A group of joinery works runs its own machines and pays for their repairs. It needs a six-axis collaborative robot arm that works beside people at a bench. The arm loads machines and smooths boards with a horned wooden hand plane, 60 mm wide, so it must come with a mounting plate and a holder for that plane.

The shops are dusty and sometimes wet. Nobody there is a robot specialist, so faults must be cured with hand tools and few kinds of spare. If power fails, the arm must stay up, and a trapped person must be freed without power. No single electrical fault may defeat a stop.

The maker builds automation equipment. It has machining, assembly and test halls, and the usual suppliers of pressings, castings, forgings, extrusions, mouldings, coatings, wood parts and electronics.

| Target | Value |
|---|---|
| Volume | 5,000 a year |
| Reach | 1,300 mm |
| Payload at the tool face | 10 kg |
| Planing force at the sole | 100 N, with force and tilting moment measured |
| Joint range | ±360°; elbow ±160° |
| Joint speed | base and shoulder 120°/s, others 180°/s |
| Repeatability | 0.1 mm |
| Mass with plate, holder and plane | 40 kg at most |
| Room on the bench | 260 x 260 mm |
| Supply | existing cabinet: 48 V DC, 12.8 A at most, absorbs braking energy |
| Sinking when power fails at standstill | 50 mm at most at the tool |
| Enclosure | IP54 |
| Tool face | ISO 9409-1-50-4-M6 |
| Foot, as on existing stands | four M8 on a 170 mm circle, two 8 mm pins 176 mm apart |
| Gear life | 20,000 h of ordinary handling |
| Changing a joint | 2 h |
| Factory cost, without cabinet | $9,000 |

---

## What a stretched arm asks of its joints

I split the reach into 612.7 mm of upper arm, 571.55 mm of forearm and 119.85 mm of wrist: 1,304 mm. With the tool turned outward, its face lies √(119.85² + 116.55²) = 167 mm from wrist 1's axis. That is the worst place for 10 kg (98.1 N).

| Joint | Worst steady need | Drive gives, rated / peak | Gear allows, mean / peak |
|---|---|---|---|
| Shoulder | 98.1 x 1.351 = 133 N m, plus about 125 for the arm itself | 265 / 330 N m | 281 / 484 N m |
| Elbow | 98.1 x 0.739 = 72 N m, plus about 46 | 125 / 150 N m | 140 / 204 N m |
| Wrists | planing: 100 N x 0.275 m = 27.5 N m, plus a little weight | 44 / 54 N m | 51 / 70 N m |

The own-weight figures are estimates. The base carries no weight about its vertical axis, but it swings the whole arm, so it shares the shoulder's joint.

## Three joint sizes, not one or six

One size throughout would mean the fewest spares. But the large joint's motor, gear and bearing weigh 4.68 kg, against 2.23 kg for the medium and 0.88 kg for the small. Large joints everywhere would add 3 x 3.80 + 2.45 = 13.9 kg and break the 40 kg limit. Six sizes would multiply tools and spares. I take three. Wrist 2 differs from the other wrists only by a longer housing port.

| Choice | Taken | Alternative, and why it loses |
|---|---|---|
| Gear | strain wave, 101:1 | planetary: 1 arc minute of backlash is 0.38 mm at full reach |
| Wiring | through the joint's axis | outside hose: snags, and winds up over ±360° |
| Large connections | V clamp | axial bolts: their heads need a flange wider than the joint, or pockets in its thin wall |
| Wrist connections | eight radial M3 screws | the medium clamp's groove, 15 mm deep, would leave a neck 60 mm across, and the flange's screw pockets already reach out to 60 mm |
| Housings | gravity die cast on a sand core | milled from solid: too much cutting for 30,000 a year at this cost |

## A joint that wires can pass through

A frameless motor turns a hollow shaft that carries the wave generator. The shoulder's motor gives 3.3 N m x 101 x 0.8 = 267 N m at the output, and turns at 20 x 101 = 2,020 rpm. A crossed roller bearing carries the link's tilting load. The rear motor bearing locates the shaft; the front one floats on a wave spring.

A cable tube turns with the output and keeps the wires off the spinning shaft. It also carries a magnetic ring above the drive board, and the motor shaft carries another below. One board thus reads both positions, so wind-up in the gear can be corrected.

One large joint at rated torque and top speed gives 265 x 2.09 = 555 W, for which its motor must deliver 555 / 0.8 = 694 W. The cabinet gives 48 x 12.8 = 614 W, so the controller limits power and shares it among the joints.

## Holding up when the supply dies

A spring lifts a pin into a four-toothed star on each motor shaft. The shaft turns at most 90° before it catches, or 0.89° at the joint. Shoulder, elbow and wrist 1 together let the tool sink 0.0156 x (1,351 + 739 + 167) = 35 mm before the pins catch. Two teeth would leave 180°, and 70 mm.

The star slips at 4.4, 2.0 or 0.7 N m, which holds 444, 202 or 71 N m at the joint: more than each peak. Driven backward, the joints slip at an estimated 555, 252 and 88 N m, before the gears' momentary limits of 892, 369 and 143. A solenoid holds the pin down in service. Without power a finger does so by a rubber button, glued into a well in the cap; a plain cap would have to be unscrewed first, on the large joints by six screws. The button moves 0.6 mm to the plunger and up to 2.6 mm with it, and 2 mm frees the star. The well keeps it below the cap's face, so that leaning on the arm doesn't press it.

Once caught, the shoulder's star slips while it stops the fall: by about 0.89° x 258 / (555 - 258) = 0.77° at the joint. The elbow does much the same, so the tool sinks some 65 mm in all. The large and medium joints each need a second pin with its own solenoid, half a tooth pitch round from the first. That halves their fall and slip: even without the gears' friction, which is a guess, shoulder and elbow then sink the tool 0.0156 x (1,351 + 739) / 2 x 444 / (444 - 258) = 39 mm, and wrist 1 adds some 3 mm.

## Stiff links that fold past each other

The upper tube is 108 x 4 mm. Its own bending lets the payload sag about 0.31 mm at 1,304 mm reach: 98.1 N x 979² x 398 / (69,000 x 1.77 million). The forearm's 85 x 3 mm tube in its place would give 0.83 mm. The two tubes' axes lie 136.7 mm apart sideways, so the tubes pass with a 40 mm gap.

Turned ends are bonded into the tubes on 30 mm laps. A pin in each lap sets its angle, so that the joint axes come out parallel. Sixteen V teeth carry torque at each clamped face.

## The plane and its force

The tool plate hangs on a flexure with three spokes that carry strain gauges. The plane sits in a glued box of laser-cut plywood, which needs no mould. A boss and a pin locate it in the tool face.

## How the pieces are made

| Pieces | Material | Process and what it asks |
|---|---|---|
| Housings, elbow bend | A356 | gravity die cast; 3.5 mm walls; cored, since the inside is wider than its mouths |
| Foot | A356 | gravity die cast, then turned and milled |
| Tubes | 6061-T6 | sawn from drawn tube, bored, keyed |
| Tube ends, cable tubes, rear plates, tool housing | 6061-T6 | turned, then milled or drilled |
| Output flanges, clamp halves, tool plate, flexure | 7075-T6 | turned, then milled or drilled |
| Motor shafts, brake pins | 42CrMo4 | turned, hardened, ground |
| Brake stars, bearing retainers, brackets | C45, DX51D, 5052 | blanked flat in one stroke |
| Foot cover | 5052 | blanked, dished, pierced |
| Caps | PC-ABS | injection moulded; 2.2 mm wall, 3° draft |
| Flat rings, cap gaskets | NBR, foam | moulded; die cut |
| Holder | birch plywood | laser cut, tenoned |

Gears, bearings, motors, seals, solenoids, release buttons and screws are bought.

## Four wires up the arm

A power pair and a twisted data pair run from board to board, tied on both sides of every twisting length. The power pair is 1.5 mm² to the elbow. Beyond it a 6 A fuse allows AWG20, and a 2 A fuse allows AWG26 to the tool. Each drive board has two cut-offs that share no part. Either one stops the motor and sets the brake.

## Assembly and repair

Motor and brake go in from the cap side, the gear and flange from the output side, and the board last. The arm is then built upward from the foot: close each clamp or drive each ring of screws, then stretch a flat rubber ring over it. To change a joint, the fitter opens its connections and unplugs its wires. The drive boards are reached under the caps. A bonded tube is replaced together with its ends.

## Check against the brief

| Target | Verdict |
|---|---|
| Volume | not shown: the processes suit 5,000 a year, but cycle times and the number of dies have to be worked out |
| Work beside people | not shown: contact forces must be worked out and measured against ISO/TS 15066, and a guard found for the plane's iron when it is lifted |
| Hand tools, few spares | met: hexagon keys open every joint's connections, and four kinds of whole joint serve all six places |
| Reach | met, 1,304 mm |
| Payload | not yet certain: about 258 of 265 N m at the shoulder and 118 of 125 at the elbow; thin, to be tested hot once the arm's own weight is summed from its pieces. At full stretch a load centred more than about 80 mm in front of the tool face exceeds these ratings |
| Planing force | wrists carry it, 27.5 of 44 N m. The elbow, with its own weight and the plane's, needs at most about 27.5 + √(57² + 52²) = 105 of 125 N m. Measurement to be tested: the flexure must read 100 N x 181 mm = 18.1 N m |
| Range | met under software limits; there are no hard stops, and the wires' life in twist is to be tested |
| Speed | met joint by joint, at about 41 of the 48 V, but by base and shoulder only below rated torque; not all together under load. Lifting 10 kg at full stretch, the shoulder misses it: 614 x 0.8 / 258 = 1.90 rad/s, or 109°/s. The buyer must agree to that or provide a stronger supply |
| Repeatability | to be tested |
| Mass | met, 35.7 kg estimated |
| Bench room | met, 192 x 230 mm for the plate; the supply cable runs on beyond it |
| Supply | met by limiting and sharing power |
| Sinking | missed: about 35 mm until the pins catch, but the stars then slip before they hold, which makes it about 65 mm; to be tested with the second pins |
| IP54 | to be tested; on the three big joints a flat ring's edge slides on PTFE |
| Tool face, foot | met: four M6 on a 50 mm circle round a 31.5 mm recess, with a 6 mm pin hole; four M8 on 170 mm, two 8 mm pins 176 mm apart |
| Gear life | to be tested; estimated 65,000 h at 150 N m and quarter speed, but only 3,000 h at rated torque and top speed without pause |
| Joint change | to be tested |
| Stop faults | two separate cut-offs; to be tested |
| Freeing a person | possible without power or tools, by the button in each joint's cap. The link then drops, so a helper must hold the arm; the works have still to say whether one is always near. The push that a loaded pin needs is to be tested, and the button's seal joins the IP54 test |
| Cost | not costed, and every piece must be priced before release; served by cast housings, three joint sizes, blanked sheet parts and the plywood holder |

One more trade-off: the gear's centring rims have only 0.01 mm of play on the radius, so they must be fine-turned and gauged.

## The arm still sinks too far

The model that follows doesn't have the second pins and their solenoids, and this holds up the arm's release. New drive boards have to be worked out for them. On the medium board, capacitors stand at three of the four places half a tooth pitch round from the solenoid, and the bus plug crowds the fourth. The large and medium boards also need a second brake driver, and their caps a second button; the two are then pressed at once.

design.py (build123d, millimetres) builds the pieces and their assembly, and ends with product, the parts list, where each made piece names the folder of its shop programs. Its other words: bodies: what moves as one, the first standing still; joins: how the copies of a body hold; joints: a tree, each at 0 in the pose drawn; stops: copies that meet at the end of a range; couples: gears, screws, belts and cables; followers: pushed along until they touch; springs: their two ends; order: each copy with the way it comes from, and how far; show: about six seconds of the product at work; stands: false if it is held, hung or bolted down; mounted: what a wall, door or bench holds; yearly: how many are made in a year; spec: the ratings, loads, sizes and flows of such a product; drives: what moves each axis; tools: tool points with their payload; harnesses: wires and cables with their ends, holds and runs, cut to length. Part 1 of 3:

FILE: design.py
"""Six-axis collaborative arm, 1300 mm reach, on its mounting plate, carrying a hand plane in a plywood holder."""
from functools import cache
from math import acos, asin, atan2, cos, degrees, hypot, pi, radians, sin, sqrt, tan
from types import SimpleNamespace as Sizes

from build123d import *


# ---------------------------------------------------------------- skeleton
SHOULDER_HEIGHT, UPPER_ARM, FOREARM = 180.7, 612.7, 571.55
WRIST_SIDE, WRIST_STEP, TOOL_REACH = 174.15, 119.85, 116.55
UPPER_SIDE, FOREARM_SIDE = 176, 39.3  # the tubes' centres beside axis 1
BASE_ANGLE, SHOULDER_ANGLE, ELBOW_ANGLE = -47, -2.5, 158.5  # from +x, from upright, from stretched out
PAYLOAD, PLANING_FORCE = 10, 100  # kg, N
ELBOW_LIMIT, JOINT_LIMIT, GEAR_RATIO = 160, 360, 101  # no joint has a stop; the controller keeps the folded arm off itself

# ---------------------------------------------------------------- sizes common to all joints
WALL, RIB = 3.5, 7  # cast walls and ribs
BAND, BAND_SQUEEZE, BAND_GRIP = 1.5, 0.15, 0.4  # flat sealing ring: depth of its seat, squeeze at each edge, stretch on the radius
CAP_WALL, CAP_DRAFT, CAP_EDGE, CAP_SKIRT, CAP_NOTCH = 2.2, 3, 9, 2.5, 7.5
GASKET, GASKET_GAP, GASKET_WIDTH, CAP_WASHER = 3, 2, 3.2, 0.5  # foam, squeezed by a third
BUTTON_ROOM, BUTTON_PLAY, BUTTON_HOLE, WELL_R, WELL_FLARE = 8, 0.6, 10, 7.5, 20  # release button: its well's height over the solenoid, and its play over the raised plunger
FLANK, LIP, TEETH, TOOTH, HOLLOW, PILOT = 30, 2.8, 16, 1.5, 2, 2.5  # clamped faces
CLAMP_GAP, RELIEF, NECK_FILLET = 2, 0.2, 1  # between the two halves; between the flats, so that the teeth seat on their flanks; at a neck
SPIGOT_R, SPIGOT, RADIAL_SCREWS, RADIAL_Z, RADIAL_HOLE = 37, 8, 8, 3.85, 3.2  # screwed faces
SUNK_HEAD, SUNK_R, DRAW = 6.72, 43.35, 0.05  # ISO 10642 M3; each countersink lies DRAW beyond its thread, so the cones pull the faces together
KEY_D, KEY, KEY_R, PORT_KEY = 3, 8, 41, 180  # the pin that clocks a spigot or a tube's end, and the angle of a port's slot
PLATE_FLANGE, PLATE_SPIGOT, PLATE_LIP, WAVE = 4, 3.5, 1.5, 1  # rear plate, and the fitted height of a wave spring
RETAINER, RETAINER_LAP, RETAINER_RIM, NIP = 1, 1.5, 6.25, 0.15  # clamps the rear bearing, which stands NIP proud of its seat
BOARD, BOARD_POST, TOP_POST, BRACKET, BRACKET_BAR, BAR_REACH, TONGUE = 1.6, 13, 6, 1.5, 8, 47, 11
CLIP_Z, CLIP, SHIM, THRUST, LINING, STAR, STAR_TEETH = 0.6, 0.8, 1, 0.8, 0.5, 2, 4  # brake, from the rear plate up
STAR_Z = CLIP_Z + CLIP + SHIM + WAVE + THRUST
HUB_FLAT, HUB_FLAT_Z, PUNCHED = 0.7, STAR_Z + 0.5, 0.05  # two flats on the brake hub key the thrust washer, with play on the radius
HUB_Z, HUB_FLANGE, RING, READER = STAR_Z + STAR + LINING, 1.8, 3, 1.5  # encoder hubs and rings, 0.5 off the reading chips
COLLAR, TRUMPET, SET_SCREW, SET_SCREW_Z, SET_POINT = 4.2, 2, 4, RING + 1.9, 0.5  # on the output encoder's hub
SETTING, SET_FLAT, SET_FLAT_L = 0.5, 0.25, 4  # how far that hub can slide down, and the tube's flat for its screw
PIN_D, PIN_NECK, PIN_COLLAR, PIN_Z, STROKE, SPRING_SEAT, NOSE = 5, 4, 10, 1.6, 2.6, 0.9, 4  # brake pin as released
PIN_END, PIN_TOP = -PLATE_FLANGE - PLATE_SPIGOT, BOARD_POST - NOSE - STROKE
GUIDE_D, GUIDE, OVERTRAVEL = 8, 8, 0.3  # DIN 179 bush, which guides the pin and stops its collar
GUIDE_Z = PIN_Z - OVERTRAVEL - GUIDE
SOLENOID_D, SOLENOID, SOLENOID_BACK, BRAKE_PLUG = 13, 14, 1.5, (-16, 2)
COIL_OHMS, PULL_AMPS, HOLD_AMPS, BRAKE_NETS = 64, 0.5, 0.15, ("VIN", "BRAKE")
HEAT_POST_D, HEAT_STUB_D, HEAT_STUB, GAP_PAD, PAD_GAP = 16, 6, 2, 3, 2.8  # under each half bridge of the three big drives
SEAL_SEAT, SLIDE_RING, REGISTER, WIRE_NOTCH = 1, 1, 2, 12
TUBE_STEP, TUBE_COLLAR, TUBE_BOSS = 0.25, 1.5, 4  # the cable tube's shank under its seat, its collar, and the wall of the boss that holds it
SEAL_TRACK, SEAL_LEAD, JACK_D = 2, 0.8, 3  # the shaft's nose beyond the seal's lip, its lead-in, and the wave generator's puller threads
BOND, PRESS, SOFT_PRESS, BEARING_FIT, CENTRED, SLIP = 0.02, 0.02, 0.08, 0.005, 0.01, 0.03  # on the radius; seats that centre are fine-turned and gauged
DOWEL_FIT, SQUEEZED = 0.03, 0.8  # a dowel's holes are reamed so much under and over; an O-ring's groove, in cords
CLOCKING_PLAY = 0.2  # of the output flange's dowels in spline and bearing, which their rims centre
KEY_SLOT, PORT_SLOT = KEY_D + DOWEL_FIT, RADIAL_Z + KEY_D / 2 + 0.3  # width and depth
CLEARANCE = {3: 3.4, 4: 4.5, 5: 5.5, 6: 6.6, 8: 8.5}
COUNTERBORE = {3: 6, 4: 7.5, 5: 9, 6: 10.5}
PITCH = {2: 0.4, 3: 0.5, 4: 0.7, 5: 0.8, 6: 1, 8: 1.25}

# Shaft, bearings, brake and encoders come in two families; radii and widths
HEAVY = Sizes(name="Heavy", journal=12.5, hollow=10, seat=12, nose=11, rotor=14, bearing="6805", race=14.4, bearing_r=18.5, bearing_w=7, preload=60,
              seal=16, nose_seal=14, seal_w=4, tube=9.5, way=8, hub=14, shim=20, lining=21, ring_in=14.5, ring=22.5, pole=2, tracks=4, pin=30)
LIGHT = Sizes(name="Light", journal=8.5, hollow=7, seat=8.1, nose=8, rotor=9.75, bearing="6803", race=9.95, bearing_r=13, bearing_w=5, preload=30,
              seal=11.5, nose_seal=11, seal_w=3, tube=6.5, way=5, hub=10, shim=14, lining=17, ring_in=10, ring=17, pole=1.5, tracks=3.6, pin=24)
POLE_PAIRS = 32  # of a code ring's master track, each pole `pole` wide; the nonius track lies `tracks` further in


def joint_size(**given):
    """A joint's own frame: origin where its axis meets the port's, z toward the cap, the port along x. Stacks up the inside from the output."""
    j = Sizes(**given)
    j.seal_z = j.end - SLIDE_RING * j.clamped
    j.dowels = circle_of(j.ring_circle, 2, 180 / j.ring_count)
    j.dowel_z = j.ring_z - j.screw - 1
    j.bearing_z = j.ring_z + j.ring_w
    j.brim_z = j.bearing_z + j.bearing_w
    j.web_z = j.brim_z + j.brim_w
    j.floor_z = j.web_z + j.web
    j.hub_z = j.floor_z - j.shaft.bearing_w - WAVE - j.shaft.seal_w - 2.5
    j.stack_z = j.floor_z + 1.5 + j.coil
    j.lead_z = j.stack_z + j.stack + j.coil
    j.barrel_z = j.lead_z + 1.5 + PLATE_SPIGOT
    j.plate_z = j.barrel_z + PLATE_FLANGE
    j.rear_z = j.plate_z - PLATE_LIP - j.shaft.bearing_w
    j.board_z = j.plate_z + BOARD_POST
    j.deck_z = j.board_z + BOARD
    j.boss_z = j.face - (TOOTH if j.clamped else SPIGOT - 0.4)
    j.tube_z = j.deck_z + READER + RING + COLLAR - SETTING
    j.jacks = circle_of((j.shaft.seat + j.pitch_r) / 2, 2)
    j.disc = j.r - WALL - 0.6
    j.posts = [polar(j.r - 8, angle) for angle in j.post_angles]
    j.bar = min(j.posts[0][0], BAR_REACH)
    j.heat_posts = [(x, y) for x, y, _ in j.bridges if j.shaft is HEAVY]
    j.lead, j.lead_notch = polar(*j.lead_at), 3 * j.lead_pitch + 2
    return j


def polar(r, angle):
    return r * cos(radians(angle)), r * sin(radians(angle))


def circle_of(r, count, first=0):
    return [polar(r, first + 360 * k / count) for k in range(count)]


# A joint's rated torque is its motor's x 101 x 0.8, at `amps` a phase; each winding makes about 41 V at the joint's top speed.
# The drive limits both the peak and the running mean. The gears are of the high-torque series: gear_limits are their highest mean, repeated and momentary N m.
# On its board, shunts and half bridges stand at (x, y, turn); a slack is the free length of the power and of the bus pair between plug and tie.
LARGE = joint_size(
    name="Large", r=74, end=-80, face=-88, port=88, half=7, rim=54.5, slant=17.5, top=94, dome=600, apex=95, post_angles=(30, -30, 90, -90, 150, -150),
    clamped=True, lip=59.5, waist=56.5, teeth=55.2, pilot=51, mouth=47, port_wall=9, clamp_screw=(6, 25), clamp_at=65.5, clamp_seat=10,
    gear=32, gear_r=71, gear_circle=66, gear_first=15, split=58, ring_r=55, ring_circle=50, ring_count=12, pitch_r=40.6, cord=1.5, land=56.5, seal=4, dowel=24,
    ring_z=-72, ring_w=14, bearing_w=24, brim_w=4, web=10, screw=5, gear_screw=40, ring_screw=30, ring_grip=7,
    shaft=HEAVY, stator=50, gap=30, stack=30, coil=6, front_post=25, back_post=18, brake_spring=(0.7, 450),
    notch=(60, -18), tube_plug=(60, -2), tube_bus=(60, 9), port_plug=(17, -32), port_bus=(27, -14.5), motor_plug=(-41, -18), lead_at=(44, 160), lead_pitch=3,
    shunts=[(-50, -14, 90), (-41, -25, -90)], bridges=[(-53, 0, 180), (-39, -38, 0), (-24, -28, -90)], capacitors=[(x, y) for x in (-27, -12, 3) for y in (-38, -51)],
    plugs=("XT30", "XT30", "MR30"), amps=14, gauge=16, tube_slack=(24, 37), port_slack=(33, 29), motor_lead=37,
    grams=dict(stator=1290, rotor=490, ring=440, flexspline=260, generator=400, inner=900, outer=900), motor="3.3 N m, peak 8 N m", gear_limits=(281, 484, 892), rated=265, peak=330, speed=120)
MEDIUM = joint_size(
    name="Medium", r=58, end=-61, face=-68.5, port=69, half=6.5, rim=38, slant=22.5, top=72, dome=450, apex=65, post_angles=(45, -45, 135, -135),
    clamped=True, lip=45.7, waist=43, teeth=41.7, pilot=37.5, mouth=34, port_wall=6.5, clamp_screw=(5, 20), clamp_at=50.7, clamp_seat=8,
    gear=25, gear_r=55, gear_circle=51, gear_first=0, split=45, ring_r=42.5, ring_circle=37.5, ring_count=12, pitch_r=31.6, cord=1.5, land=44, seal=4, dowel=20,
    ring_z=-56, ring_w=10, bearing_w=21, brim_w=3, web=8, screw=4, gear_screw=30, ring_screw=20, ring_grip=4.5,
    shaft=HEAVY, stator=44, gap=29, stack=19, coil=4, front_post=15, back_post=12, brake_spring=(0.55, 205),
    notch=(45, -22), tube_plug=(46, -2), tube_bus=(47, 8), port_plug=(20, -40), port_bus=(12, -27), motor_plug=(-35, -20), lead_at=(37, 160), lead_pitch=3,
    shunts=[(-44.5, -18, 90), (-33, -26, 0)], bridges=[(-41, 0, 0), (-22, -37, 0), (-5, -38, -90)], capacitors=[(-19, -26), (-29, 27), (-12, 44), (16, 29)],
    plugs=("Nano-Fit", "XT30 flat", "MR30"), amps=10, gauge=16, tube_slack=(20, 28), port_slack=(62, 25), motor_lead=37,
    grams=dict(stator=545, rotor=285, ring=180, flexspline=130, generator=160, inner=460, outer=470), motor="1.55 N m, peak 4 N m", gear_limits=(140, 204, 369), rated=125, peak=150, speed=180)
SMALL = joint_size(
    name="Small", r=45, end=-57, face=-58.4, port=WRIST_STEP - 58.4, half=SPIGOT, rim=33, slant=22, top=57, dome=400, apex=35, post_angles=(60, -60, 180),
    clamped=False, mouth=SPIGOT_R, port_wall=WALL,
    gear=17, gear_r=40, gear_circle=37, gear_first=15, split=32, ring_r=30, ring_circle=27, ring_count=8, pitch_r=21.6, cord=1, land=33, seal=3, dowel=14,
    ring_z=-54, ring_w=6.5, bearing_w=17, brim_w=2.5, web=6, screw=3, gear_screw=25, ring_screw=16, ring_grip=5,
    shaft=LIGHT, stator=29, gap=17, stack=14, coil=4, front_post=15, back_post=15, brake_spring=(0.4, 92),
    notch=(30, -21.5), tube_plug=(31, -1), tube_bus=(32, 7), port_plug=(-5, -28.5), port_bus=(2, -21), tool_plug=(31, -9), motor_plug=(-25, -8), lead_at=(26.5, 145), lead_pitch=2,
    shunts=[(-27, -2, 0), (-27, -14, 180)], bridges=[(-23.5, 5, 0), (-26, -23, 0), (-16, -18, 0)], capacitors=[(-16, -29), (6, -31)],
    plugs=("Nano-Fit", "Nano-Fit", "VH 3"), amps=3.5, gauge=22, tube_slack=(23, 28), port_slack=(22, 18), motor_lead=65,
    grams=dict(stator=220, rotor=65, ring=65, flexspline=60, generator=50, inner=195, outer=220), motor="0.55 N m, peak 1.4 N m", gear_limits=(51, 70, 143), rated=44, peak=54, speed=180)
GEAR_SCREWS = 12
LONG_PORT = WRIST_SIDE - FOREARM_SIDE + SMALL.face  # wrist 2 has a longer port than wrists 1 and 3

# ---------------------------------------------------------------- links
UPPER_R, UPPER_WALL, FORE_R, FORE_WALL = 54, 4, 42.5, 3
SHOULDER_END, ELBOW_END, BEND_END, WRIST_END = 38, 20, 32, 10  # from the coupling face to the tube
SOCKET, SOCKET_BORED, SOCKET_PLAY = 30, 0.3, 0.1  # bonded lap inside a tube
LAP_KEY_Z, KEYWAY = 3, 1.6  # the lap's pin slides into a blind keyway
BEND = UPPER_SIDE - FOREARM_SIDE + MEDIUM.face  # from where the bend's axes meet to its faces
UPPER_TUBE = UPPER_ARM - LARGE.port - MEDIUM.port - SHOULDER_END - ELBOW_END
FORE_TUBE = FOREARM - BEND - SMALL.port - BEND_END - WRIST_END

# ---------------------------------------------------------------- foot and plate
PLATE_W, PLATE_L, PLATE_T, PLATE_MIDDLE, PLATE_HOLES = 192, 230, 8, (0, -19), (170, 200)
FOOT_R, FOOT_RIM, FOOT_TOP = 95, 17, SHOULDER_HEIGHT + LARGE.face
FOOT_CIRCLE, POCKET_Z, POCKET_R, POCKET_FLARE, FOOT_WASHER = 85, 20.5, 8.5, 35, 1.6  # four M8 on a circle of 170
FOOT_BOLTS = circle_of(FOOT_CIRCLE, 4, 45)
FOOT_PINS, FOOT_PIN_DEPTH = circle_of(FOOT_CIRCLE + 3, 2, 90), 11
FOOT_BORE, FOOT_CEILING, FOOT_SEAL_R, FOOT_CORD = 71, FOOT_TOP - 14, 48.25, 1.5
COVER_R, COVER_T, COVER_Z, COVER_SCREWS = 58, 1.5, FOOT_CEILING + 1, circle_of(53, 4, 45)
CABLE_D, CABLE_ANGLE = 12, -25
CABLE_NOTCH, SLEEVE_D, SLEEVE = 14, 14.5, 25
EARTH_STUD, EARTH_NUT, LUG = polar(36, CABLE_ANGLE), 3.2, 0.8  # M4, on the cover
GLAND_THREAD, GLAND_HOLE, GLAND_STUD, GLAND_FLATS, GLAND_NUT, GLAND = 20, 20.3, 6, 24, 3.5, 20  # M20 x 1.5
GLAND_LEAN, DISH_R, DISH_BACK, DISH_SEAT_R, DISH, DISH_FILLET = 22, 32, 12.5, 17, 9, 5  # a dish in the cover leans the gland toward the notch
CABLE_BEND = (COVER_Z - DISH - (COVER_T + GLAND) * cos(radians(GLAND_LEAN)) - CABLE_NOTCH / 2) / (1 - sin(radians(GLAND_LEAN)))  # over five diameters inside

# ---------------------------------------------------------------- tool flange, in wrist 3's frame
TOOL_END, TOOL_CHAMFER = -110, 4
TOOL_R, TOOL_CIRCLE, TOOL_RECESS, TOOL_RECESS_DEPTH, TOOL_PIN = 31.5, 25, 15.75, 6.2, 6  # ISO 9409-1-50-4-M6
TOOL_SCREWS, TOOL_HOLE, TOOL_MOUTH, TOOL_WASHER = circle_of(TOOL_CIRCLE, 4, 45), 10, 7, 1.6  # the holes are blind, since the sensor behind them is sealed
LEDGE_Z, LEDGE, LEDGE_R, FLEXURE, FLEXURE_HUB, SPOKE, SPOKES = -97, 7, 25.5, 6, 17, 6, (60, 180, 300)
RIM_SCREWS, HUB_SCREWS, TOOL_POSTS = circle_of(29.5, 6, 30), circle_of(12, 6), [polar(29.5, a) for a in (60, 180, 290)]
DOWEL_D, DOWEL, RIM_DOWELS, HUB_DOWELS = 4, 10, [polar(29.5, 120)], circle_of(12, 2, 30)
TOOL_POST, TOOL_BOARD_R, TOOL_BOARD_FLAT, GAUGE_LEAD, IO_PLUG, GAUGE_PLUG = 10, 34, 23, polar(22, 300), (-9, 17), (-8, -19)
TOOL_INLET, TOOL_BUS, TOOL_TIE_X, TOOL_TIE_PITCH = (-22.5, -4.5), (-20, 3.5), -2, 7  # plugs of the power and bus pairs, and three holes for their ties
PLUG_Z, PLUG_FLAT, PLUG_FLAT_W, PLUG_DEPTH, PLUG_COLLAR, PLUG_TIP = -77, 43, 14, 11, 2, 7  # M8 tool socket, IEC 61076-2-104
TOOL_NETS = ("ANALOG_2", "ANALOG_3", "IN_1", "IN_0", "+24V", "OUT_1", "OUT_0", "GND")  # by pin
GAUGE_NETS = ("EXCITE", "GND", *(f"GAUGE_{k}" for k in range(1, 7)))

# ---------------------------------------------------------------- plane holder, from the tool face down
SIDE_T, TOP_T, PLANE_W, HOLDER_H, TENON_PLAY = 4, 6, 60, 158, 0.3
HOLDER_TOP, HOLDER_EAR, HOLDER_FRONT, HOLDER_KNEE, HOLDER_BACK = 44, 9, -101, -121, 99
WINDOW = [(-36, -22), (33, -22), (52, -80), (-62, -80)]
TENONS = [(-24, 16), (0, 22), (24, 16)]  # middle, width
BRACES, BRACE_W = [(-49.5, -33, 25), (44.5, -33, -19)], 22  # x, z, lean
BOSS, BOSS_STUB_D, HOLDER_PIN = 5, 20, 10  # for the tool face's recess and pin hole
PLANE_SCREWS = [(-51, -125), (74, -145)]
PLANE_TOP, PLANE_TOE, MOUTH_X, BED, IRON_W, IRON_T, IRON_L = -98, -123, -18, 45, 36, 3, 156
GUARD_R, GUARD_Z, GUARD_END = 16, -76, 117
SHAVING = 0.5  # the iron's edge below the sole


# ================================================================ sketch helpers
def eased(points, closed=True):
    """An outline of (u, v), (u, v, chamfer) or (u, v, -radius) corners, as a list of (point, centre of the arc that ends there or None)."""
    out = []
    for k, corner in enumerate(points):
        here = Vector(corner[:2])
        if len(corner) == 2 or not closed and k in (0, len(points) - 1):
            out.append((here, None))
            continue
        back, on = ((Vector(points[n % len(points)][:2]) - here).normalized() for n in (k - 1, k + 1))
        half = acos(back.dot(on)) / 2
        leg = corner[2] if corner[2] > 0 else -corner[2] / tan(half)
        centre = None if corner[2] > 0 else here + (back + on).normalized() * leg / cos(half)
        out += [(here + back * leg, None), (here + on * leg, centre)]
    return out


def outline(points, plane=Plane.XZ):
    """The face inside an outline; on XZ it is the half section of a turned piece, as (radius, z)."""
    path, edges = eased(points), []
    for (a, _), (b, centre) in zip(path[-1:] + path, path):
        if centre is not None:
            edges.append(Edge.make_three_point_arc(a, centre + (a + b - centre * 2).normalized() * (a - centre).length, b))
        elif (a - b).length > 1e-6:
            edges.append(Edge.make_line(a, b))
    return plane * Face(Wire(edges))


def ring_section(inner, outer, low, high, edge=0):
    return [(r, z, edge) if edge else (r, z) for r, z in ((inner, low), (outer, low), (outer, high), (inner, high))]


def shifted(points, zero, way=1):
    return [(p[0], zero + way * p[1], *p[2:]) for p in points]


def drill(points, d, start, end, plane=Plane.XY):
    """Holes square to a plane, between two heights above it."""
    with Locations(plane.offset((start + end) / 2)), Locations(*points):
        Cylinder(d / 2, abs(end - start), mode=Mode.SUBTRACT)


def countersink(plane, d, height, beyond=1):
    """A cone of 90 degrees about a plane's z, which is d across at a height above it."""
    revolve(outline([(0, height - d / 2), (d / 2 + beyond, height + beyond), (0, height + beyond)], Plane(plane.location * Plane.XZ.location)), Axis(plane.origin, plane.z_dir), mode=Mode.SUBTRACT)


def notch_outline(at, width, reach=40):
    """A round-ended slot from a point radially outward."""
    return Pos(*at) * Rot(0, 0, degrees(atan2(at[1], at[0]))) * outline(
        [(reach, -width / 2), (reach, width / 2), (-width / 2, width / 2, -width / 2), (-width / 2, -width / 2, -width / 2)], Plane.XY)


def turned(section):
    with BuildPart() as piece:
        revolve(outline(section), Axis.Z)
    return piece.part


ALONG_X = Plane(origin=(0, 0, 0), x_dir=(0, 0, 1), z_dir=(0, 1, 0))  # half sections about the x axis


# ================================================================ connections between modules
def lip_section(j):
    """From the coupling face, at 0, over the clamp's flank to the waist."""
    return [(j.lip, 0), (j.lip, LIP), (j.waist, LIP + (j.lip - j.waist) * tan(radians(FLANK)))]


def toothed_section(j):
    """The pilot's recess, the ridge that the teeth are milled from, and the lip."""
    return [(j.pilot + 0.1, PILOT + 0.5), (j.pilot + 0.1, RELIEF, 0.6), (j.teeth, RELIEF), (j.teeth, -TOOTH), (j.lip, -TOOTH), *lip_section(j)[1:]]


def neck_section(j):
    """The clamp's groove in a casting or a tube's end, from the lip to the shoulder."""
    *_, lip, root = lip_section(j)
    return [lip, (*root, -NECK_FILLET), (j.waist, j.half, -NECK_FILLET), (j.r, j.half)]


def port_section(j):
    """A port's end from its mouth outward to the shoulder; the coupling face is at 0 and the metal above it."""
    if j.clamped:
        return [(j.mouth, -PILOT, 0.5), (j.pilot, -PILOT, 0.5), (j.pilot, 0), (j.lip, 0), *neck_section(j)]
    return [(j.mouth, 0, 0.5), (j.r - BAND, 0, 0.3), (j.r - BAND, j.half), (j.r, j.half)]


def stub_section(j):
    """What of a port stands out of its shoulder."""
    root = j.lip if j.clamped else j.r - BAND
    return [*port_section(j)[:-1], (root, j.half), (root, j.half + 1), (j.mouth, j.half + 1)]


def cut_teeth(j, face):
    """Leaves V teeth of the ridge; face is the coupling face, its z pointing into the metal."""
    root, crest = ((HOLLOW + h) / tan(radians(FLANK)) for h in (RELIEF, -TOOTH))
    tooth = Solid.extrude(outline([(-root, RELIEF), (-crest, -TOOTH), (crest, -TOOTH), (root, RELIEF)], Plane.YZ.offset(j.teeth - 2)), (10, 0, 0))
    ridge = Solid.revolve(outline(ring_section(j.teeth - 0.1, j.lip + 1, -TOOTH, RELIEF)), 360, Axis.Z)
    add([face * gap for gap in ridge.cut(*[tooth.rotate(Axis.Z, 360 * k / TEETH) for k in range(TEETH)]).solids()], mode=Mode.SUBTRACT)


def cut_hollows(j, face):
    """The V hollows that take the teeth."""
    wide, start = HOLLOW / tan(radians(FLANK)), j.teeth - 0.15
    groove = Solid.extrude(outline([(-wide, 0), (wide, 0), (0, HOLLOW)], Plane.YZ), (8, 0, 0))
    groove += Solid.revolve(outline([(0, 0), (wide, 0), (0, HOLLOW)], Plane.YZ), 180, Axis.Z)
    with Locations(face), PolarLocations(start, TEETH):
        add(groove, mode=Mode.SUBTRACT)


def radial_plane(face, angle, z):
    """Its z points outward from the face's axis."""
    return Plane(face.location * Rot(0, 0, angle) * Pos(0, 0, z) * Rot(0, 90, 0))


def radial_planes(face, z=RADIAL_Z):
    """A plane for each screw of a screwed connection; face has its z toward the port."""
    return [radial_plane(face, 360 * (k + 0.5) / RADIAL_SCREWS, z) for k in range(RADIAL_SCREWS)]


def cut_radial_seats(face):
    """A port's countersinks, and the slot that is open to its end for the spigot's pin."""
    for plane in radial_planes(face, RADIAL_Z + DRAW):
        drill([(0, 0)], RADIAL_HOLE, SPIGOT_R - 1, SUNK_R, plane)
        countersink(plane, SUNK_HEAD, SUNK_R, 0.5)
    with Locations(face.location * Rot(0, 0, PORT_KEY)):
        Box(SMALL.r, KEY_SLOT, PORT_SLOT, align=(Align.MIN, Align.CENTER, Align.MIN), mode=Mode.SUBTRACT)


def cut_radial_threads(face, key):
    for plane in radial_planes(face):
        drill([(0, 0)], 3, SPIGOT_R - 7.5, SPIGOT_R + 1, plane)
    drill([(0, 0)], KEY_D - DOWEL_FIT, SPIGOT_R - 7.5, SPIGOT_R + 1, radial_plane(face, key, RADIAL_Z))


def port_face(x):
    return Plane(origin=(x, 0, 0), x_dir=(0, 0, 1), z_dir=(-1, 0, 0))


def downward(z):
    return Plane(origin=(0, 0, z), x_dir=(1, 0, 0), z_dir=(0, 0, -1))


# ================================================================ housings
def rim_plane(j, above=0):
    return Plane(origin=(0, 0, j.rim + above), x_dir=(cos(radians(j.slant)), 0, sin(radians(j.slant))), z_dir=(-sin(radians(j.slant)), 0, cos(radians(j.slant))))


def rim_ellipse(j, r, above=0):
    """The slanted section of a cylinder about the joint's axis."""
    return Face(Wire([Edge.make_ellipse(r / cos(radians(j.slant)), r, rim_plane(j, above))]))


@cache
def tee(r, low, high, neck):
    """A barrel along z and a port of the same diameter along x; one lofted blend runs from the port's shoulder tangentially into the barrel."""
    steps, fullness, rows = 48, 0.88, []
    for t in (k / 6 for k in range(7)):
        points = []
        for a in (2 * pi * (k + 0.5) / steps for k in range(steps)):
            b = pi / 2 * asin(fullness * sin(a)) / asin(fullness)
            shoulder = Vector(neck, r * sin(a), r * cos(a))
            valley = Vector(r * (1 - sin(a) * sin(b)) / cos(b), shoulder.Y, shoulder.Z)
            barrel = Vector(r * cos(b), r * sin(b), (r + 2.5) * cos(a))
            points.append(shoulder * (1 - t) ** 2 + valley * 2 * t * (1 - t) + barrel * t * t)
        rows.append(Wire([Edge.make_spline(points, periodic=True, parameters=list(range(steps + 1)))]))
    faces = Solid.make_cylinder(r, high - low, Plane(origin=(0, 0, low), x_dir=(-1, 0, 0), z_dir=(0, 0, 1))).faces()
    side = faces.filter_by(GeomType.CYLINDER)[0].make_holes([rows[-1]])
    return Solid(Shell([side, *faces.filter_by(GeomType.PLANE), *Shell.make_loft(rows).faces(), Face(rows[0])])).fix()


def housing_skin(j, port, stock=0):
    return tee(j.r, j.end - stock, j.top, port - j.half).split(rim_plane(j, stock), Keep.BOTTOM)


def housing_room(j, port):
    """The cored space round the motor barrel, open to the cap and to the port"""
    inner, wide, back = j.r - WALL, j.r - WALL - 1, port - j.half - j.port_wall
    with BuildPart() as room:
        revolve(outline([(0, 0), (wide, 0), (wide, back, -3), (0, back)], ALONG_X), Axis.X)
        if j.clamped:
            with Locations((j.r, 0, j.end)):
                Box(j.r, 44, 2 * (j.floor_z - 1 - j.end), mode=Mode.SUBTRACT)
        revolve(outline(ring_section(0, j.mouth - 1.5, 0, port + 6), ALONG_X), Axis.X)
        revolve(outline(ring_section(0, inner, j.floor_z, j.top), Plane.YZ), Axis.Z)
        barrel = j.stator + WALL - 0.5
        revolve(outline([(0, j.end), (j.r, j.end), (j.r, j.floor_z), (barrel, j.floor_z, -2), (barrel, j.barrel_z), (0, j.barrel_z)]), Axis.Z, mode=Mode.SUBTRACT)
        for angle in j.post_angles:
            rib = outline([(j.stator, -RIB / 2), (j.r - 2, -RIB / 2, -2), (j.r - 2, RIB / 2, -2), (j.stator, RIB / 2)], Plane.XY.offset(j.floor_z))
            extrude(rib.rotate(Axis.Z, angle), j.barrel_z - j.floor_z, dir=(0, 0, 1), mode=Mode.SUBTRACT)
    return room.part


def gear_bore(j):
    """From the output end inward: the seats of seal carrier and gear, the web's face and the hub that holds the front bearing"""
    hub, under, seat, ledge = j.shaft.bearing_r + 3, j.floor_z - WALL - 1, j.gear_r + SEAL_SEAT, j.seal_z + 1 + j.seal
    return [(seat + 0.3, j.end), (seat, j.end + 0.3), (seat, ledge), (j.gear_r, ledge, 0.3), (j.gear_r, j.web_z),
            (j.split + 1.5, j.web_z), (j.split, under), (hub, under, -2), (hub, j.hub_z, -2), (j.shaft.journal + 1, j.hub_z)]


def motor_bore(j):
    """From the cap end inward: the seats of rear plate and stator, front bearing with its wave spring, and shaft seal"""
    s = j.shaft
    seat, bore, ledge = j.floor_z - s.bearing_w - WAVE, s.bearing_r + BEARING_FIT, j.stator - 0.8
    return [(j.stator + 0.5, j.barrel_z), (j.stator, j.barrel_z - 0.5), (j.stator, j.stack_z), (ledge, j.stack_z), (ledge, j.floor_z), (bore, j.floor_z, 0.5),
            (bore, seat), (s.seal, seat, 0.3), (s.seal, j.hub_z + 2), (s.journal + 1, j.hub_z + 2), (s.journal + 1, j.hub_z)]


def housing(j, port):
    with BuildPart() as piece:
        add(housing_skin(j, port))
        revolve(outline(shifted(stub_section(j), port, -1), ALONG_X), Axis.X)
        add(housing_room(j, port), mode=Mode.SUBTRACT)
        revolve(outline(ring_section(0, j.mouth, j.r + 0.5, port - j.half), ALONG_X), Axis.X, mode=Mode.SUBTRACT)
        revolve(outline([(0, j.end), *gear_bore(j), *motor_bore(j)[-2::-1], (0, j.barrel_z)]), Axis.Z, mode=Mode.SUBTRACT)
        drill(circle_of(j.gear_circle, GEAR_SCREWS, j.gear_first), j.screw, j.web_z, j.floor_z + 3)
        drill(j.posts, 3, j.barrel_z - 10, j.barrel_z)
        if j.clamped:
            cut_hollows(j, port_face(port))
        else:
            cut_radial_seats(port_face(port))
    return piece.part


def make_large_housing():
    return housing(LARGE, LARGE.port)


def make_medium_housing():
    return housing(MEDIUM, MEDIUM.port)


def make_small_housing():
    return housing(SMALL, SMALL.port)


def make_long_small_housing():
    return housing(SMALL, LONG_PORT)


# ================================================================ caps and seals
def post_length(j, post):
    return j.back_post if post[0] < -1 else j.front_post


def post_top(j, post):
    """Where the cap rests on a post; the two at the port side also carry the cable bracket."""
    return j.deck_z + post_length(j, post) + (BRACKET + TOP_POST if post in j.posts[:2] else 0)


def button_z(j):
    """The underside of the release button's well, over the solenoid."""
    return j.deck_z + SOLENOID + BUTTON_ROOM


def cap_dome(j, wall):
    """The drafted wall under a crowned top that falls away from the port, less the screw notches and the release button's well; with a wall, the room inside."""
    slope, low = tan(radians(CAP_DRAFT)), -10
    foot = j.r + 0.8 - wall + (j.rim - low) * slope
    spine = Axis((0, 0, j.top - 1.6 * j.dome), (1, 0, 0))
    with BuildPart() as dome:
        with BuildSketch(Plane.XZ, mode=Mode.PRIVATE) as crown:
            with BuildLine():
                arc = CenterArc((j.apex, j.top - j.dome), j.dome - wall, 80, 35)
                Polyline(arc @ 1, ((arc @ 1).X, 6 * low), ((arc @ 0).X, 6 * low), arc @ 0)
            make_face()
        revolve(crown.sketch.rotate(spine, -15), spine, 30)
        with Locations((j.r * slope * tan(radians(j.slant)), 0, low)):
            Cone(foot, foot - 120 * slope, 120, rotation=(0, 0, 20), align=(Align.CENTER, Align.CENTER, Align.MIN), mode=Mode.INTERSECT)
        fillet(dome.faces().sort_by(Axis.Z)[-1].edges(), CAP_EDGE - wall)
        split(bisect_by=rim_plane(j, -CAP_SKIRT if wall else 0))
        for post in j.posts:
            floor = Pos(0, 0, post_top(j, post) + CAP_WALL - wall)
            loft([floor * Pos(0, 0, h) * notch_outline(post, CAP_NOTCH + 1.6 * wall + 2 * h * slope, 15) for h in (0, 20)], mode=Mode.SUBTRACT)
        well = WELL_R + 0.7 * wall
        with Locations((0, j.shaft.pin, button_z(j) + CAP_WALL - wall)):
            Cone(well, well + 20 * tan(radians(WELL_FLARE)), 20, align=(Align.CENTER, Align.CENTER, Align.MIN), mode=Mode.SUBTRACT)
    return dome.part


def cap_skin(j):
    with BuildPart() as skin:
        loft([rim_ellipse(j, j.r + out, above) for out, above in ((2.6, -CAP_SKIRT), (2.55, 1.8), (1.9, 3.3), (0.2, 4.6))], ruled=True)
        add(cap_dome(j, 0))
    return skin.part


def cap_room(j):
    with BuildPart() as room:
        loft([rim_ellipse(j, j.r + 1, -CAP_SKIRT), rim_ellipse(j, j.r + 0.4, GASKET_GAP / cos(radians(j.slant)))])
        add(cap_dome(j, CAP_WALL))
    return room.part


def cap_holes(j):
    button = Solid.make_cylinder(BUTTON_HOLE / 2, CAP_WALL, Plane((0, j.shaft.pin, button_z(j))))
    return [*(Solid.make_cylinder(CLEARANCE[3] / 2, CAP_WALL, Plane((*post, post_top(j, post)))) for post in j.posts), button]


def cap(j):
    with BuildPart() as piece:
        add(cap_skin(j))
        add(cap_room(j), mode=Mode.SUBTRACT)
        add(cap_holes(j), mode=Mode.SUBTRACT)
    return piece.part


def gasket(j):
    with BuildPart() as piece:
        with BuildSketch():
            Ellipse(j.r / cos(radians(j.slant)), j.r)
            Ellipse(j.r / cos(radians(j.slant)) - GASKET_WIDTH, j.r - GASKET_WIDTH, mode=Mode.SUBTRACT)
        extrude(amount=GASKET)
    return piece.part


def band_section(j):
    return ring_section(j.r - BAND - BAND_GRIP, j.r, -j.half * j.clamped - BAND_SQUEEZE, j.half + BAND_SQUEEZE)


def slide_ring_section(j):
    """Lies on the housing's end, loose round the seal carrier; the flat ring's edge presses on it and slides."""
    return ring_section(j.gear_r + SEAL_SEAT + 0.2, j.r, j.seal_z, j.end)


def seal_carrier_section(j):
    """Closes the housing's mouth; the lip seal in its bore runs greased on the output flange"""
    bore, seat, outer, top = j.land + 0.3, j.land + j.seal, j.gear_r + SEAL_SEAT + 2 * PRESS, 1 + j.seal
    return shifted([(bore, 0, 0.3), (outer, 0, 0.3), (outer, top, 0.5), (seat, top, 0.5), (seat, 1), (bore, 1)], j.seal_z)


def clamp_section(j):
    wide, slope = j.half - 0.5, tan(radians(FLANK))
    inner, deep = j.waist + 0.5, j.lip + 0.4
    side = [(deep, LIP - 0.4 * slope), (inner, LIP + (j.lip - inner) * slope), (inner, wide), (j.r - BAND, wide, 0.3)]
    return shifted(side, 0, -1) + side[::-1]


def clamp_pockets(j):
    """For the head of one screw and the tip of the other: x, and the floor's y."""
    return [(j.clamp_at, j.clamp_seat), (-j.clamp_at, j.clamp_screw[1] - j.clamp_seat)]


def clamp_half(j):
    """Half a V clamp, counterbored at one end and tapped at the other"""
    with BuildPart() as piece:
        revolve(outline(clamp_section(j)), Axis.Z, 180)
        Box(2 * j.r, CLAMP_GAP, 4 * j.half, mode=Mode.SUBTRACT)
        d = j.clamp_screw[0]
        drill([(j.clamp_at, 0)], CLEARANCE[d], 0, -j.r, Plane.XZ)
        drill([(-j.clamp_at, 0)], d, 0, -j.r, Plane.XZ)
        for x, floor in clamp_pockets(j):
            extrude(Plane.XZ.offset(-floor) * notch_outline((x, 0), COUNTERBORE[d]), j.r, dir=(0, 1, 0), mode=Mode.SUBTRACT)
    return piece.part


# ================================================================ inside a joint
def recess_z(j):
    """The floor of the output flange's recess, round the cable tube's boss."""
    return j.face + PILOT + 0.5 if j.clamped else j.ring_z - j.ring_grip - 2


def flange_recess_section(j):
    """From the boss outward, to the ridge of the teeth or to the spigot."""
    boss = j.shaft.tube + TUBE_BOSS
    outer = shifted(toothed_section(j)[:4], j.face) if j.clamped else [(30.5, recess_z(j)), (30.5, j.boss_z)]
    return [(boss, j.boss_z), (boss, recess_z(j)), *outer]


def output_flange_section(j):
    s = j.shaft
    inside = [*shifted([(j.land, REGISTER, 0.6), (j.ring_r + CENTRED, REGISTER, 0.3), (j.ring_r + CENTRED, 0),
                        (s.nose_seal, 0, 0.3), (s.nose_seal, -s.seal_w), (s.tube, -s.seal_w)], j.ring_z), (s.tube, j.boss_z, 0.4)]
    if j.clamped:
        return shifted(toothed_section(j)[4:] + [(j.waist, j.half), (j.land, j.half)] * (j.land > j.waist), j.face) + inside
    spigot, rim = SPIGOT_R - SLIP, j.r - 0.2
    return [(spigot, j.boss_z, 0.5), (spigot, j.face), (rim, j.face), (rim, j.face + 1), (j.land, j.face + 1), *inside]


def output_flange(j):
    """Its rim centres it on the circular spline, two dowels clock spline and bearing to it, and the screws' grip carries the torque."""
    with BuildPart() as piece:
        revolve(outline(output_flange_section(j)), Axis.Z)
        revolve(outline(flange_recess_section(j)), Axis.Z, mode=Mode.SUBTRACT)
        screws = circle_of(j.ring_circle, j.ring_count)
        drill(screws, CLEARANCE[j.screw], j.ring_z - j.ring_grip, j.ring_z)
        drill(screws, COUNTERBORE[j.screw], j.face - SPIGOT, j.ring_z - j.ring_grip)
        drill(j.dowels, j.screw - DOWEL_FIT, j.dowel_z - 1, j.ring_z)
        if j.clamped:
            cut_teeth(j, Plane.XY.offset(j.face))
        else:
            cut_radial_threads(downward(j.face), 0)
    return piece.part


def cable_tube_section(j):
    """Turns with the output, carries its encoder ring and keeps the wires off the motor shaft. It is pressed through the flange's boss up to its collar."""
    s, end = j.shaft, j.boss_z - TUBE_COLLAR
    collar, seat, shank, lead = s.tube + TUBE_COLLAR, s.tube + PRESS, s.tube - TUBE_STEP, j.ring_z - s.seal_w
    return [(s.way, end, 0.5), (collar, end), (collar, j.boss_z), (seat, j.boss_z), (seat, lead), (shank, lead + 1), (shank, j.tube_z, 0.3), (s.way, j.tube_z, 0.3)]


def set_screw_plane(z):
    return radial_plane(Plane.XY, 180, z + SET_SCREW_Z)


def cable_tube(j):
    with BuildPart() as piece:
        revolve(outline(cable_tube_section(j)), Axis.Z)
        with Locations((SET_FLAT + TUBE_STEP - j.shaft.tube, 0, j.tube_z)):
            Box(1, 2 * j.shaft.tube, SET_FLAT_L, align=(Align.MAX, Align.CENTER, Align.MAX), mode=Mode.SUBTRACT)
    return piece.part


def tube_bush_section(s):
    """Centres the board on the cable tube before the posts clamp it, so that the encoder rings run true to their readers; heights from the board's top."""
    bore, outer, low = s.tube - TUBE_STEP + SLIP, s.tube + 1 + SOFT_PRESS, -BOARD - 0.8
    eased_bore = bore + 2 * SOFT_PRESS  # where the board squeezes it
    return [(eased_bore, low, 0.3), (outer, low, 0.3), (outer, 0), (s.tube + 2.5, 0), (s.tube + 2.5, 1.2), (bore, 1.2), (bore, 0), (eased_bore, -0.5)]


def motor_shaft_section(j):
    """The brake hub shuts the rear bearing's inner ring in against the shaft's shoulder."""
    s = j.shaft
    tip, top, seat, rotor = j.ring_z - s.seal_w + 0.5, j.plate_z + HUB_Z + HUB_FLANGE + RING - 0.5, s.seat + PRESS, s.rotor - BOND
    shoulder, brake, collar, journal = j.bearing_z + 4, j.plate_z - PLATE_LIP - 0.5, s.rotor + 1.5, s.journal + BEARING_FIT
    return [(s.hollow, tip), (s.nose - 0.3, tip), (s.nose, tip + SEAL_LEAD), (s.nose, j.ring_z + SEAL_TRACK), (seat, j.ring_z + SEAL_TRACK + 1), (seat, shoulder), (journal, shoulder),
            (journal, j.floor_z), (rotor, j.floor_z), (rotor, j.stack_z - 2), (collar, j.stack_z - 2), (collar, j.stack_z), (rotor, j.stack_z), (rotor, j.rear_z, 0.3),
            (journal, j.rear_z), (journal, brake), (seat, brake), (seat, top, 0.3), (s.hollow, top)]


def rear_plate_section(j):
    """Its lip takes the wave generator's thrust from the rear bearing's outer ring; the retainer lies on a boss or in a recess."""
    s, under, spigot, bore = j.shaft, j.barrel_z - PLATE_SPIGOT, j.stator - CENTRED, j.shaft.bearing_r + CENTRED
    mouth, lip = j.rear_z + NIP, s.bearing_r - RETAINER_LAP
    rim = s.bearing_r + RETAINER_RIM + 0.1 * (mouth > under)
    return [(bore, mouth, 0.5), (rim, mouth), (rim, under), (spigot, under, 0.5), (spigot, j.barrel_z), (j.disc, j.barrel_z, 0.3), (j.disc, j.plate_z, 0.3),
            (lip, j.plate_z), (lip, j.plate_z - PLATE_LIP), (bore, j.plate_z - PLATE_LIP)]


def retainer_screws(s):
    return circle_of(s.bearing_r + RETAINER_RIM / 2, 3, 30)


def bearing_retainer(s):
    with BuildPart() as piece:
        revolve(outline(ring_section(s.bearing_r - RETAINER_LAP, s.bearing_r + RETAINER_RIM, 0, RETAINER)), Axis.Z)
        drill(retainer_screws(s), 3.2, 0, RETAINER)
    return piece.part


def wire_notches(j):
    return [notch_outline(j.notch, WIRE_NOTCH), notch_outline(j.lead, j.lead_notch)]


def rear_plate(j):
    with BuildPart() as piece:
        revolve(outline(rear_plate_section(j)), Axis.Z)
        extrude(wire_notches(j), j.top, both=True, mode=Mode.SUBTRACT)
        drill(j.posts, CLEARANCE[3], j.barrel_z, j.plate_z)
        drill(retainer_screws(j.shaft), 3, j.rear_z, j.plate_z)
        for d, floor in ((CLEARANCE[PIN_D], PIN_END), (GUIDE_D - DOWEL_FIT, GUIDE_Z), (PIN_COLLAR, -SPRING_SEAT)):
            drill([(0, j.shaft.pin)], d, j.plate_z + floor, j.plate_z)
        for at in j.heat_posts:
            drill([at], HEAT_STUB_D, j.plate_z - HEAT_STUB - 0.5, j.plate_z)
    return piece.part


HEAT_POST_SECTION = [(0, -HEAT_STUB), (HEAT_STUB_D / 2 - 0.15, -HEAT_STUB, 0.5), (HEAT_STUB_D / 2 - 0.15, 0), (HEAT_POST_D / 2, 0),
                     (HEAT_POST_D / 2, BOARD_POST - PAD_GAP, 0.3), (0, BOARD_POST - PAD_GAP)]


def make_heat_post():
    """Leads the heat of two transistors from a gap pad into the rear plate."""
    return turned(HEAT_POST_SECTION)


def brake_hub_section(s):
    """Carries the brake star and the motor's encoder ring; its rim keeps the pin in the star while the board is off. Heights from the rear plate."""
    sleeve, groove, top, spigot, rim = s.hub - SLIP, s.hub - 0.6, HUB_Z + HUB_FLANGE, s.ring_in - BOND, s.pin - PIN_COLLAR / 2 + 1
    return [(s.seat, -PLATE_LIP, 0.3), (sleeve, -PLATE_LIP, 0.3), (sleeve, CLIP_Z), (groove, CLIP_Z), (groove, CLIP_Z + CLIP + 0.1), (sleeve, CLIP_Z + CLIP + 0.1), (sleeve, HUB_Z),
            (rim, HUB_Z), (rim, top), (spigot, top), (spigot, top + RING - 0.5, 0.3), (s.seat, top + RING - 0.5)]


def brake_hub(s):
    with BuildPart() as piece:
        revolve(outline(brake_hub_section(s)), Axis.Z)
        with Locations((0, 0, HUB_FLAT_Z)), PolarLocations(s.hub - HUB_FLAT, 2):
            Box(1, 2 * s.hub, HUB_FLAT_Z + PLATE_LIP, align=(Align.MIN, Align.CENTER, Align.MAX), mode=Mode.SUBTRACT)
    return piece.part


def thrust_washer(s):
    """Turns with the hub by its two flats, so that the star slips on it, and spring, shim and retaining ring carry no torque."""
    with BuildPart() as piece:
        with BuildSketch(mode=Mode.PRIVATE) as bore:
            Circle(s.hub + PUNCHED)
            Rectangle(2 * (s.hub - HUB_FLAT + PUNCHED), 2 * s.lining, mode=Mode.INTERSECT)
        with BuildSketch():
            Circle(s.lining)
            add(bore.sketch, mode=Mode.SUBTRACT)
        extrude(amount=THRUST)
    return piece.part


def encoder_hub_section(s):
    """Hangs the output's encoder ring over the board; heights from the ring's face."""
    lap, spigot, rim, top = s.tube - TUBE_STEP, s.ring_in - BOND, s.ring_in + 2, RING + COLLAR
    return [(lap + CENTRED, 0, 0.3), (spigot, 0, 0.3), (spigot, RING), (rim, RING), (rim, RING + 0.8), (lap + SET_SCREW, RING + 0.8), (lap + SET_SCREW, top + TRUMPET, 0.3),
            (s.way, top + TRUMPET, 0.2 - TRUMPET), (s.way, top), (lap + CENTRED, top)]


def encoder_hub(s):
    """It slides down the tube onto a 0.5 gauge that lies on the reader, and is locked there by the set screw on the tube's flat. It rounds the mouth for the wires."""
    with BuildPart() as piece:
        revolve(outline(encoder_hub_section(s)), Axis.Z)
        drill([(0, 0)], 2, 0, s.ring, set_screw_plane(0))
    return piece.part


def star_outline(s):
    """Four teeth leave the pin 3.3 ms at top speed, in which it rises over half of the star's thickness."""
    tip, root, points = s.pin - PIN_NECK / 2 - 0.5, s.lining, []
    for k in range(STAR_TEETH):
        for x, y, r in ((root, -3.5, 1.5), (tip, -2, 1.5), (tip, 2, 1.5), (root, 3.5, 1.5), *((*polar(root + 0.5, angle), 8) for angle in (33, 57))):
            corner = Vector(x, y).rotate(Axis.Z, 360 * (k + 0.5) / STAR_TEETH)
            points.append((corner.X, corner.Y, -r))
    return points


def brake_star(s):
    with BuildPart() as piece:
        extrude(outline(star_outline(s), Plane.XY), STAR, dir=(0, 0, 1))
        drill([(0, 0)], 2 * s.hub + 0.2, 0, STAR)
    return piece.part

def brake_pin_section():
    """The stem slides in its bush, the square-edged collar stops the star, and the solenoid's plunger pushes on the neck."""
    stem, collar, neck = PIN_D / 2 - SLIP, PIN_COLLAR / 2, PIN_NECK / 2
    return [(0, PIN_END), (stem, PIN_END, 0.3), (stem, PIN_Z, -0.5), (collar, PIN_Z), (collar, PIN_Z + STAR), (neck, PIN_Z + STAR, -0.5), (neck, PIN_TOP), (0, PIN_TOP)]


def make_brake_pin():
    return turned(brake_pin_section())


BRAKE_SPRING = Sizes(wire=0.4, outer=9.2, coils=2, free=8, fitted=SPRING_SEAT + PIN_Z)  # 0.55 N with the brake on, 1.05 N released


def make_brake_spring():
    return turned(ring_section(BRAKE_SPRING.outer / 2 - BRAKE_SPRING.wire, BRAKE_SPRING.outer / 2, 0, BRAKE_SPRING.fitted))


def bracket_outline(j):
    """A bar between the two front posts, with a T-ended tongue for each cable tie."""
    x, (post, y), w = j.bar, j.posts[0], BRACKET_BAR / 2
    ear = [(x + w, y - w, -2), (post + w, y - w, -w)] if post > x else []
    end = [*ear, (post + w, y + w, -w), (x - w, y + w, -w)]
    points = [(u, -v, r) for u, v, r in end[::-1]] + end
    tongue = [(x - w, 2), (x - TONGUE + 2.5, 2), (x - TONGUE + 2.5, 4), (x - TONGUE, 4)]
    for middle in (0, j.notch[1]):
        points += [(u, middle + v, -0.8) for u, v in tongue] + [(u, middle - v, -0.8) for u, v in tongue[::-1]]
    return points


def cable_bracket(j):
    with BuildPart() as piece:
        extrude(outline(bracket_outline(j), Plane.XY), BRACKET, dir=(0, 0, 1))
        drill(j.posts[:2], 3.2, 0, BRACKET)
    return piece.part


def drive_board(j):
    with BuildPart() as piece:
        revolve(outline(ring_section(j.shaft.tube + 1, j.disc, 0, BOARD)), Axis.Z)
        extrude(wire_notches(j), BOARD, both=True, mode=Mode.SUBTRACT)
        drill(j.posts, CLEARANCE[3], 0, BOARD)
        drill([(0, j.shaft.pin)], 6.2, 0, BOARD)
    return piece.part


# ================================================================ the pieces of each joint size
def make_large_cap():
    return cap(LARGE)


def make_large_gasket():
    return gasket(LARGE)


def make_large_band():
    return turned(band_section(LARGE))


def make_large_slide_ring():
    return turned(slide_ring_section(LARGE))


def make_large_seal_carrier():
    return turned(seal_carrier_section(LARGE))


def make_large_clamp_half():
    return clamp_half(LARGE)


def make_large_output_flange():
    return output_flange(LARGE)


def make_large_cable_tube():
    return cable_tube(LARGE)


def make_large_motor_shaft():
    return turned(motor_shaft_section(LARGE))


def make_large_rear_plate():
    return rear_plate(LARGE)


def make_large_cable_bracket():
    return cable_bracket(LARGE)


def make_large_drive_board():
    return drive_board(LARGE)


def make_medium_cap():
    return cap(MEDIUM)


def make_medium_gasket():
    return gasket(MEDIUM)


def make_medium_band():
    return turned(band_section(MEDIUM))


def make_medium_slide_ring():
    return turned(slide_ring_section(MEDIUM))


def make_medium_seal_carrier():
    return turned(seal_carrier_section(MEDIUM))


def make_medium_clamp_half():
    return clamp_half(MEDIUM)


def make_medium_output_flange():
    return output_flange(MEDIUM)


def make_medium_cable_tube():
    return cable_tube(MEDIUM)


def make_medium_motor_shaft():
    return turned(motor_shaft_section(MEDIUM))


def make_medium_rear_plate():
    return rear_plate(MEDIUM)


def make_medium_cable_bracket():
    return cable_bracket(MEDIUM)


def make_medium_drive_board():
    return drive_board(MEDIUM)


def make_small_cap():
    return cap(SMALL)


def make_small_gasket():
    return gasket(SMALL)


def make_small_band():
    return turned(band_section(SMALL))


def make_small_seal_carrier():
    return turned(seal_carrier_section(SMALL))


def make_small_output_flange():
    return output_flange(SMALL)


def make_small_cable_tube():
    return cable_tube(SMALL)


def make_small_motor_shaft():
    return turned(motor_shaft_section(SMALL))


def make_small_rear_plate():
    return rear_plate(SMALL)


def make_small_cable_bracket():
    return cable_bracket(SMALL)


def make_small_drive_board():
    return drive_board(SMALL)


def make_heavy_bearing_retainer():
    return bearing_retainer(HEAVY)


def make_heavy_brake_hub():
    return brake_hub(HEAVY)


def make_heavy_thrust_washer():
    return thrust_washer(HEAVY)


def make_heavy_brake_star():
    return brake_star(HEAVY)


def make_heavy_encoder_hub():
    return encoder_hub(HEAVY)


def make_heavy_tube_bush():
    return turned(tube_bush_section(HEAVY))


def make_light_tube_bush():
    return turned(tube_bush_section(LIGHT))


def make_light_bearing_retainer():
    return bearing_retainer(LIGHT)


def make_light_brake_hub():
    return brake_hub(LIGHT)


def make_light_thrust_washer():
    return thrust_washer(LIGHT)


def make_light_brake_star():
    return brake_star(LIGHT)


def make_light_encoder_hub():
    return encoder_hub(LIGHT)


# ================================================================ arm tubes and elbow bend
def lap_r(r, wall):
    return r - wall + SOCKET_BORED - SOCKET_PLAY


def flare_section(j, r, wall, length, rim, cone):
    """A tube's toothed end: a rim of the joint's diameter, a cone down to the tube, and the lap that is bonded into it.
    It is solid behind the neck, so that the arm's moment runs straight from the lip into the tube"""
    lap, top, bore = lap_r(r, wall), j.half + rim, r - wall - 3
    outside = [*toothed_section(j)[:-2], *neck_section(j), (j.r, top, -3), (r, top + cone, -10), (r, length), (lap, length), (lap, length + SOCKET, 1)]
    taper = [(bore, j.half + bore - j.mouth, -3), (j.mouth, j.half)] * (bore > j.mouth)
    return [*outside, (bore, length + SOCKET, 0.5), *taper, (j.mouth, PILOT + 0.5)]


SHOULDER_FLARE = flare_section(LARGE, UPPER_R, UPPER_WALL, SHOULDER_END, 2.5, 21)
ELBOW_FLARE = flare_section(MEDIUM, UPPER_R, UPPER_WALL, ELBOW_END, 2.5, 7)
FOREARM_FLARE = flare_section(MEDIUM, FORE_R, FORE_WALL, BEND_END, 4, 16)
WRIST_FLARE = [(30.5, 0.4 - SPIGOT, 0.5), (SPIGOT_R - SLIP, 0.4 - SPIGOT, 0.5), (SPIGOT_R - SLIP, 0), (SMALL.r, 0), (SMALL.r, 2, -2), (FORE_R, 6, -6), (FORE_R, WRIST_END),
               (lap_r(FORE_R, FORE_WALL), WRIST_END), (lap_r(FORE_R, FORE_WALL), WRIST_END + SOCKET, 1), (36.5, WRIST_END + SOCKET, 0.5), (36.5, 4), (30.5, 4)]


def lap_key(length, angle=0):
    return radial_plane(Plane.XY, angle, length + LAP_KEY_Z)


def flare(j, section, length):
    with BuildPart() as piece:
        revolve(outline(section), Axis.Z)
        cut_teeth(j, Plane.XY)
        drill([(0, 0)], KEY_D - DOWEL_FIT, 0, j.r, lap_key(length))
    return piece.part


def make_shoulder_flare():
    return flare(LARGE, SHOULDER_FLARE, SHOULDER_END)


def make_elbow_flare():
    return flare(MEDIUM, ELBOW_FLARE, ELBOW_END)


def make_forearm_flare():
    return flare(MEDIUM, FOREARM_FLARE, BEND_END)


def make_wrist_flare():
    with BuildPart() as piece:
        revolve(outline(WRIST_FLARE), Axis.Z)
        cut_radial_threads(downward(0), PORT_KEY)
        drill([(0, 0)], KEY_D - DOWEL_FIT, 0, FORE_R, lap_key(WRIST_END, PORT_KEY))
    return piece.part


KEYWAY_L = LAP_KEY_Z + KEY_D / 2 + 0.5


def keyway_outline(r, wall):
    floor, side = r - wall + SOCKET_BORED + KEYWAY, KEY_SLOT / 2
    return [(r - wall - 2, -side), (floor, -side, -0.8), (floor, side, -0.8), (r - wall - 2, side)]


def socket_section(r, wall):
    """A tube's bored end, from its mouth inward."""
    bore = r - wall + SOCKET_BORED
    return [(bore + 0.3, 0), (bore, 0.3), (bore, SOCKET + 1), (r - wall, SOCKET + 2)]


def arm_tube(r, wall, length):
    """The keyways of its two ends lie in line, which makes the joints' axes parallel."""
    with BuildPart() as piece:
        revolve(outline([(r, length), (r, 0), *socket_section(r, wall), *shifted(socket_section(r, wall), length, -1)[::-1]]), Axis.Z)
        for z in (0, length - KEYWAY_L):
            extrude(outline(keyway_outline(r, wall), Plane.XY.offset(z)), KEYWAY_L, dir=(0, 0, 1), mode=Mode.SUBTRACT)
    return piece.part


def make_upper_tube():
    return arm_tube(UPPER_R, UPPER_WALL, UPPER_TUBE)


def make_forearm_tube():
    return arm_tube(FORE_R, FORE_WALL, FORE_TUBE)


def bend_body(r):
    reach = BEND - MEDIUM.half
    return Solid.revolve(Face(Wire.make_circle(r, Plane.XY.offset(reach))), 90, Axis((reach, 0, reach), (0, -1, 0)))


def bend_room():
    back = BEND - MEDIUM.half - MEDIUM.port_wall
    return bend_body(MEDIUM.r - WALL).split(Plane.XY.offset(back), Keep.BOTTOM).split(Plane.YZ.offset(back), Keep.BOTTOM)


def make_elbow_bend():
    j = MEDIUM
    with BuildPart() as piece:
        add(bend_body(j.r))
        for plane, axis in ((Plane.XZ, Axis.Z), (ALONG_X, Axis.X)):
            revolve(outline(shifted(stub_section(j), BEND, -1), plane), axis)
            revolve(outline(ring_section(0, j.mouth, BEND - j.half - j.port_wall - 1, BEND - j.half), plane), axis, mode=Mode.SUBTRACT)
        add(bend_room(), mode=Mode.SUBTRACT)
        cut_hollows(j, downward(BEND))
        cut_hollows(j, port_face(BEND))
    return piece.part


# ================================================================ foot
COVER_SEAT = [(COVER_R + 0.6, FOOT_CEILING), (COVER_R + 0.6, COVER_Z), (FOOT_SEAL_R + 1, COVER_Z), (FOOT_SEAL_R + 1, COVER_Z + SQUEEZED * FOOT_CORD),
              (LARGE.mouth, COVER_Z + SQUEEZED * FOOT_CORD)]  # with the rebate of its O-ring
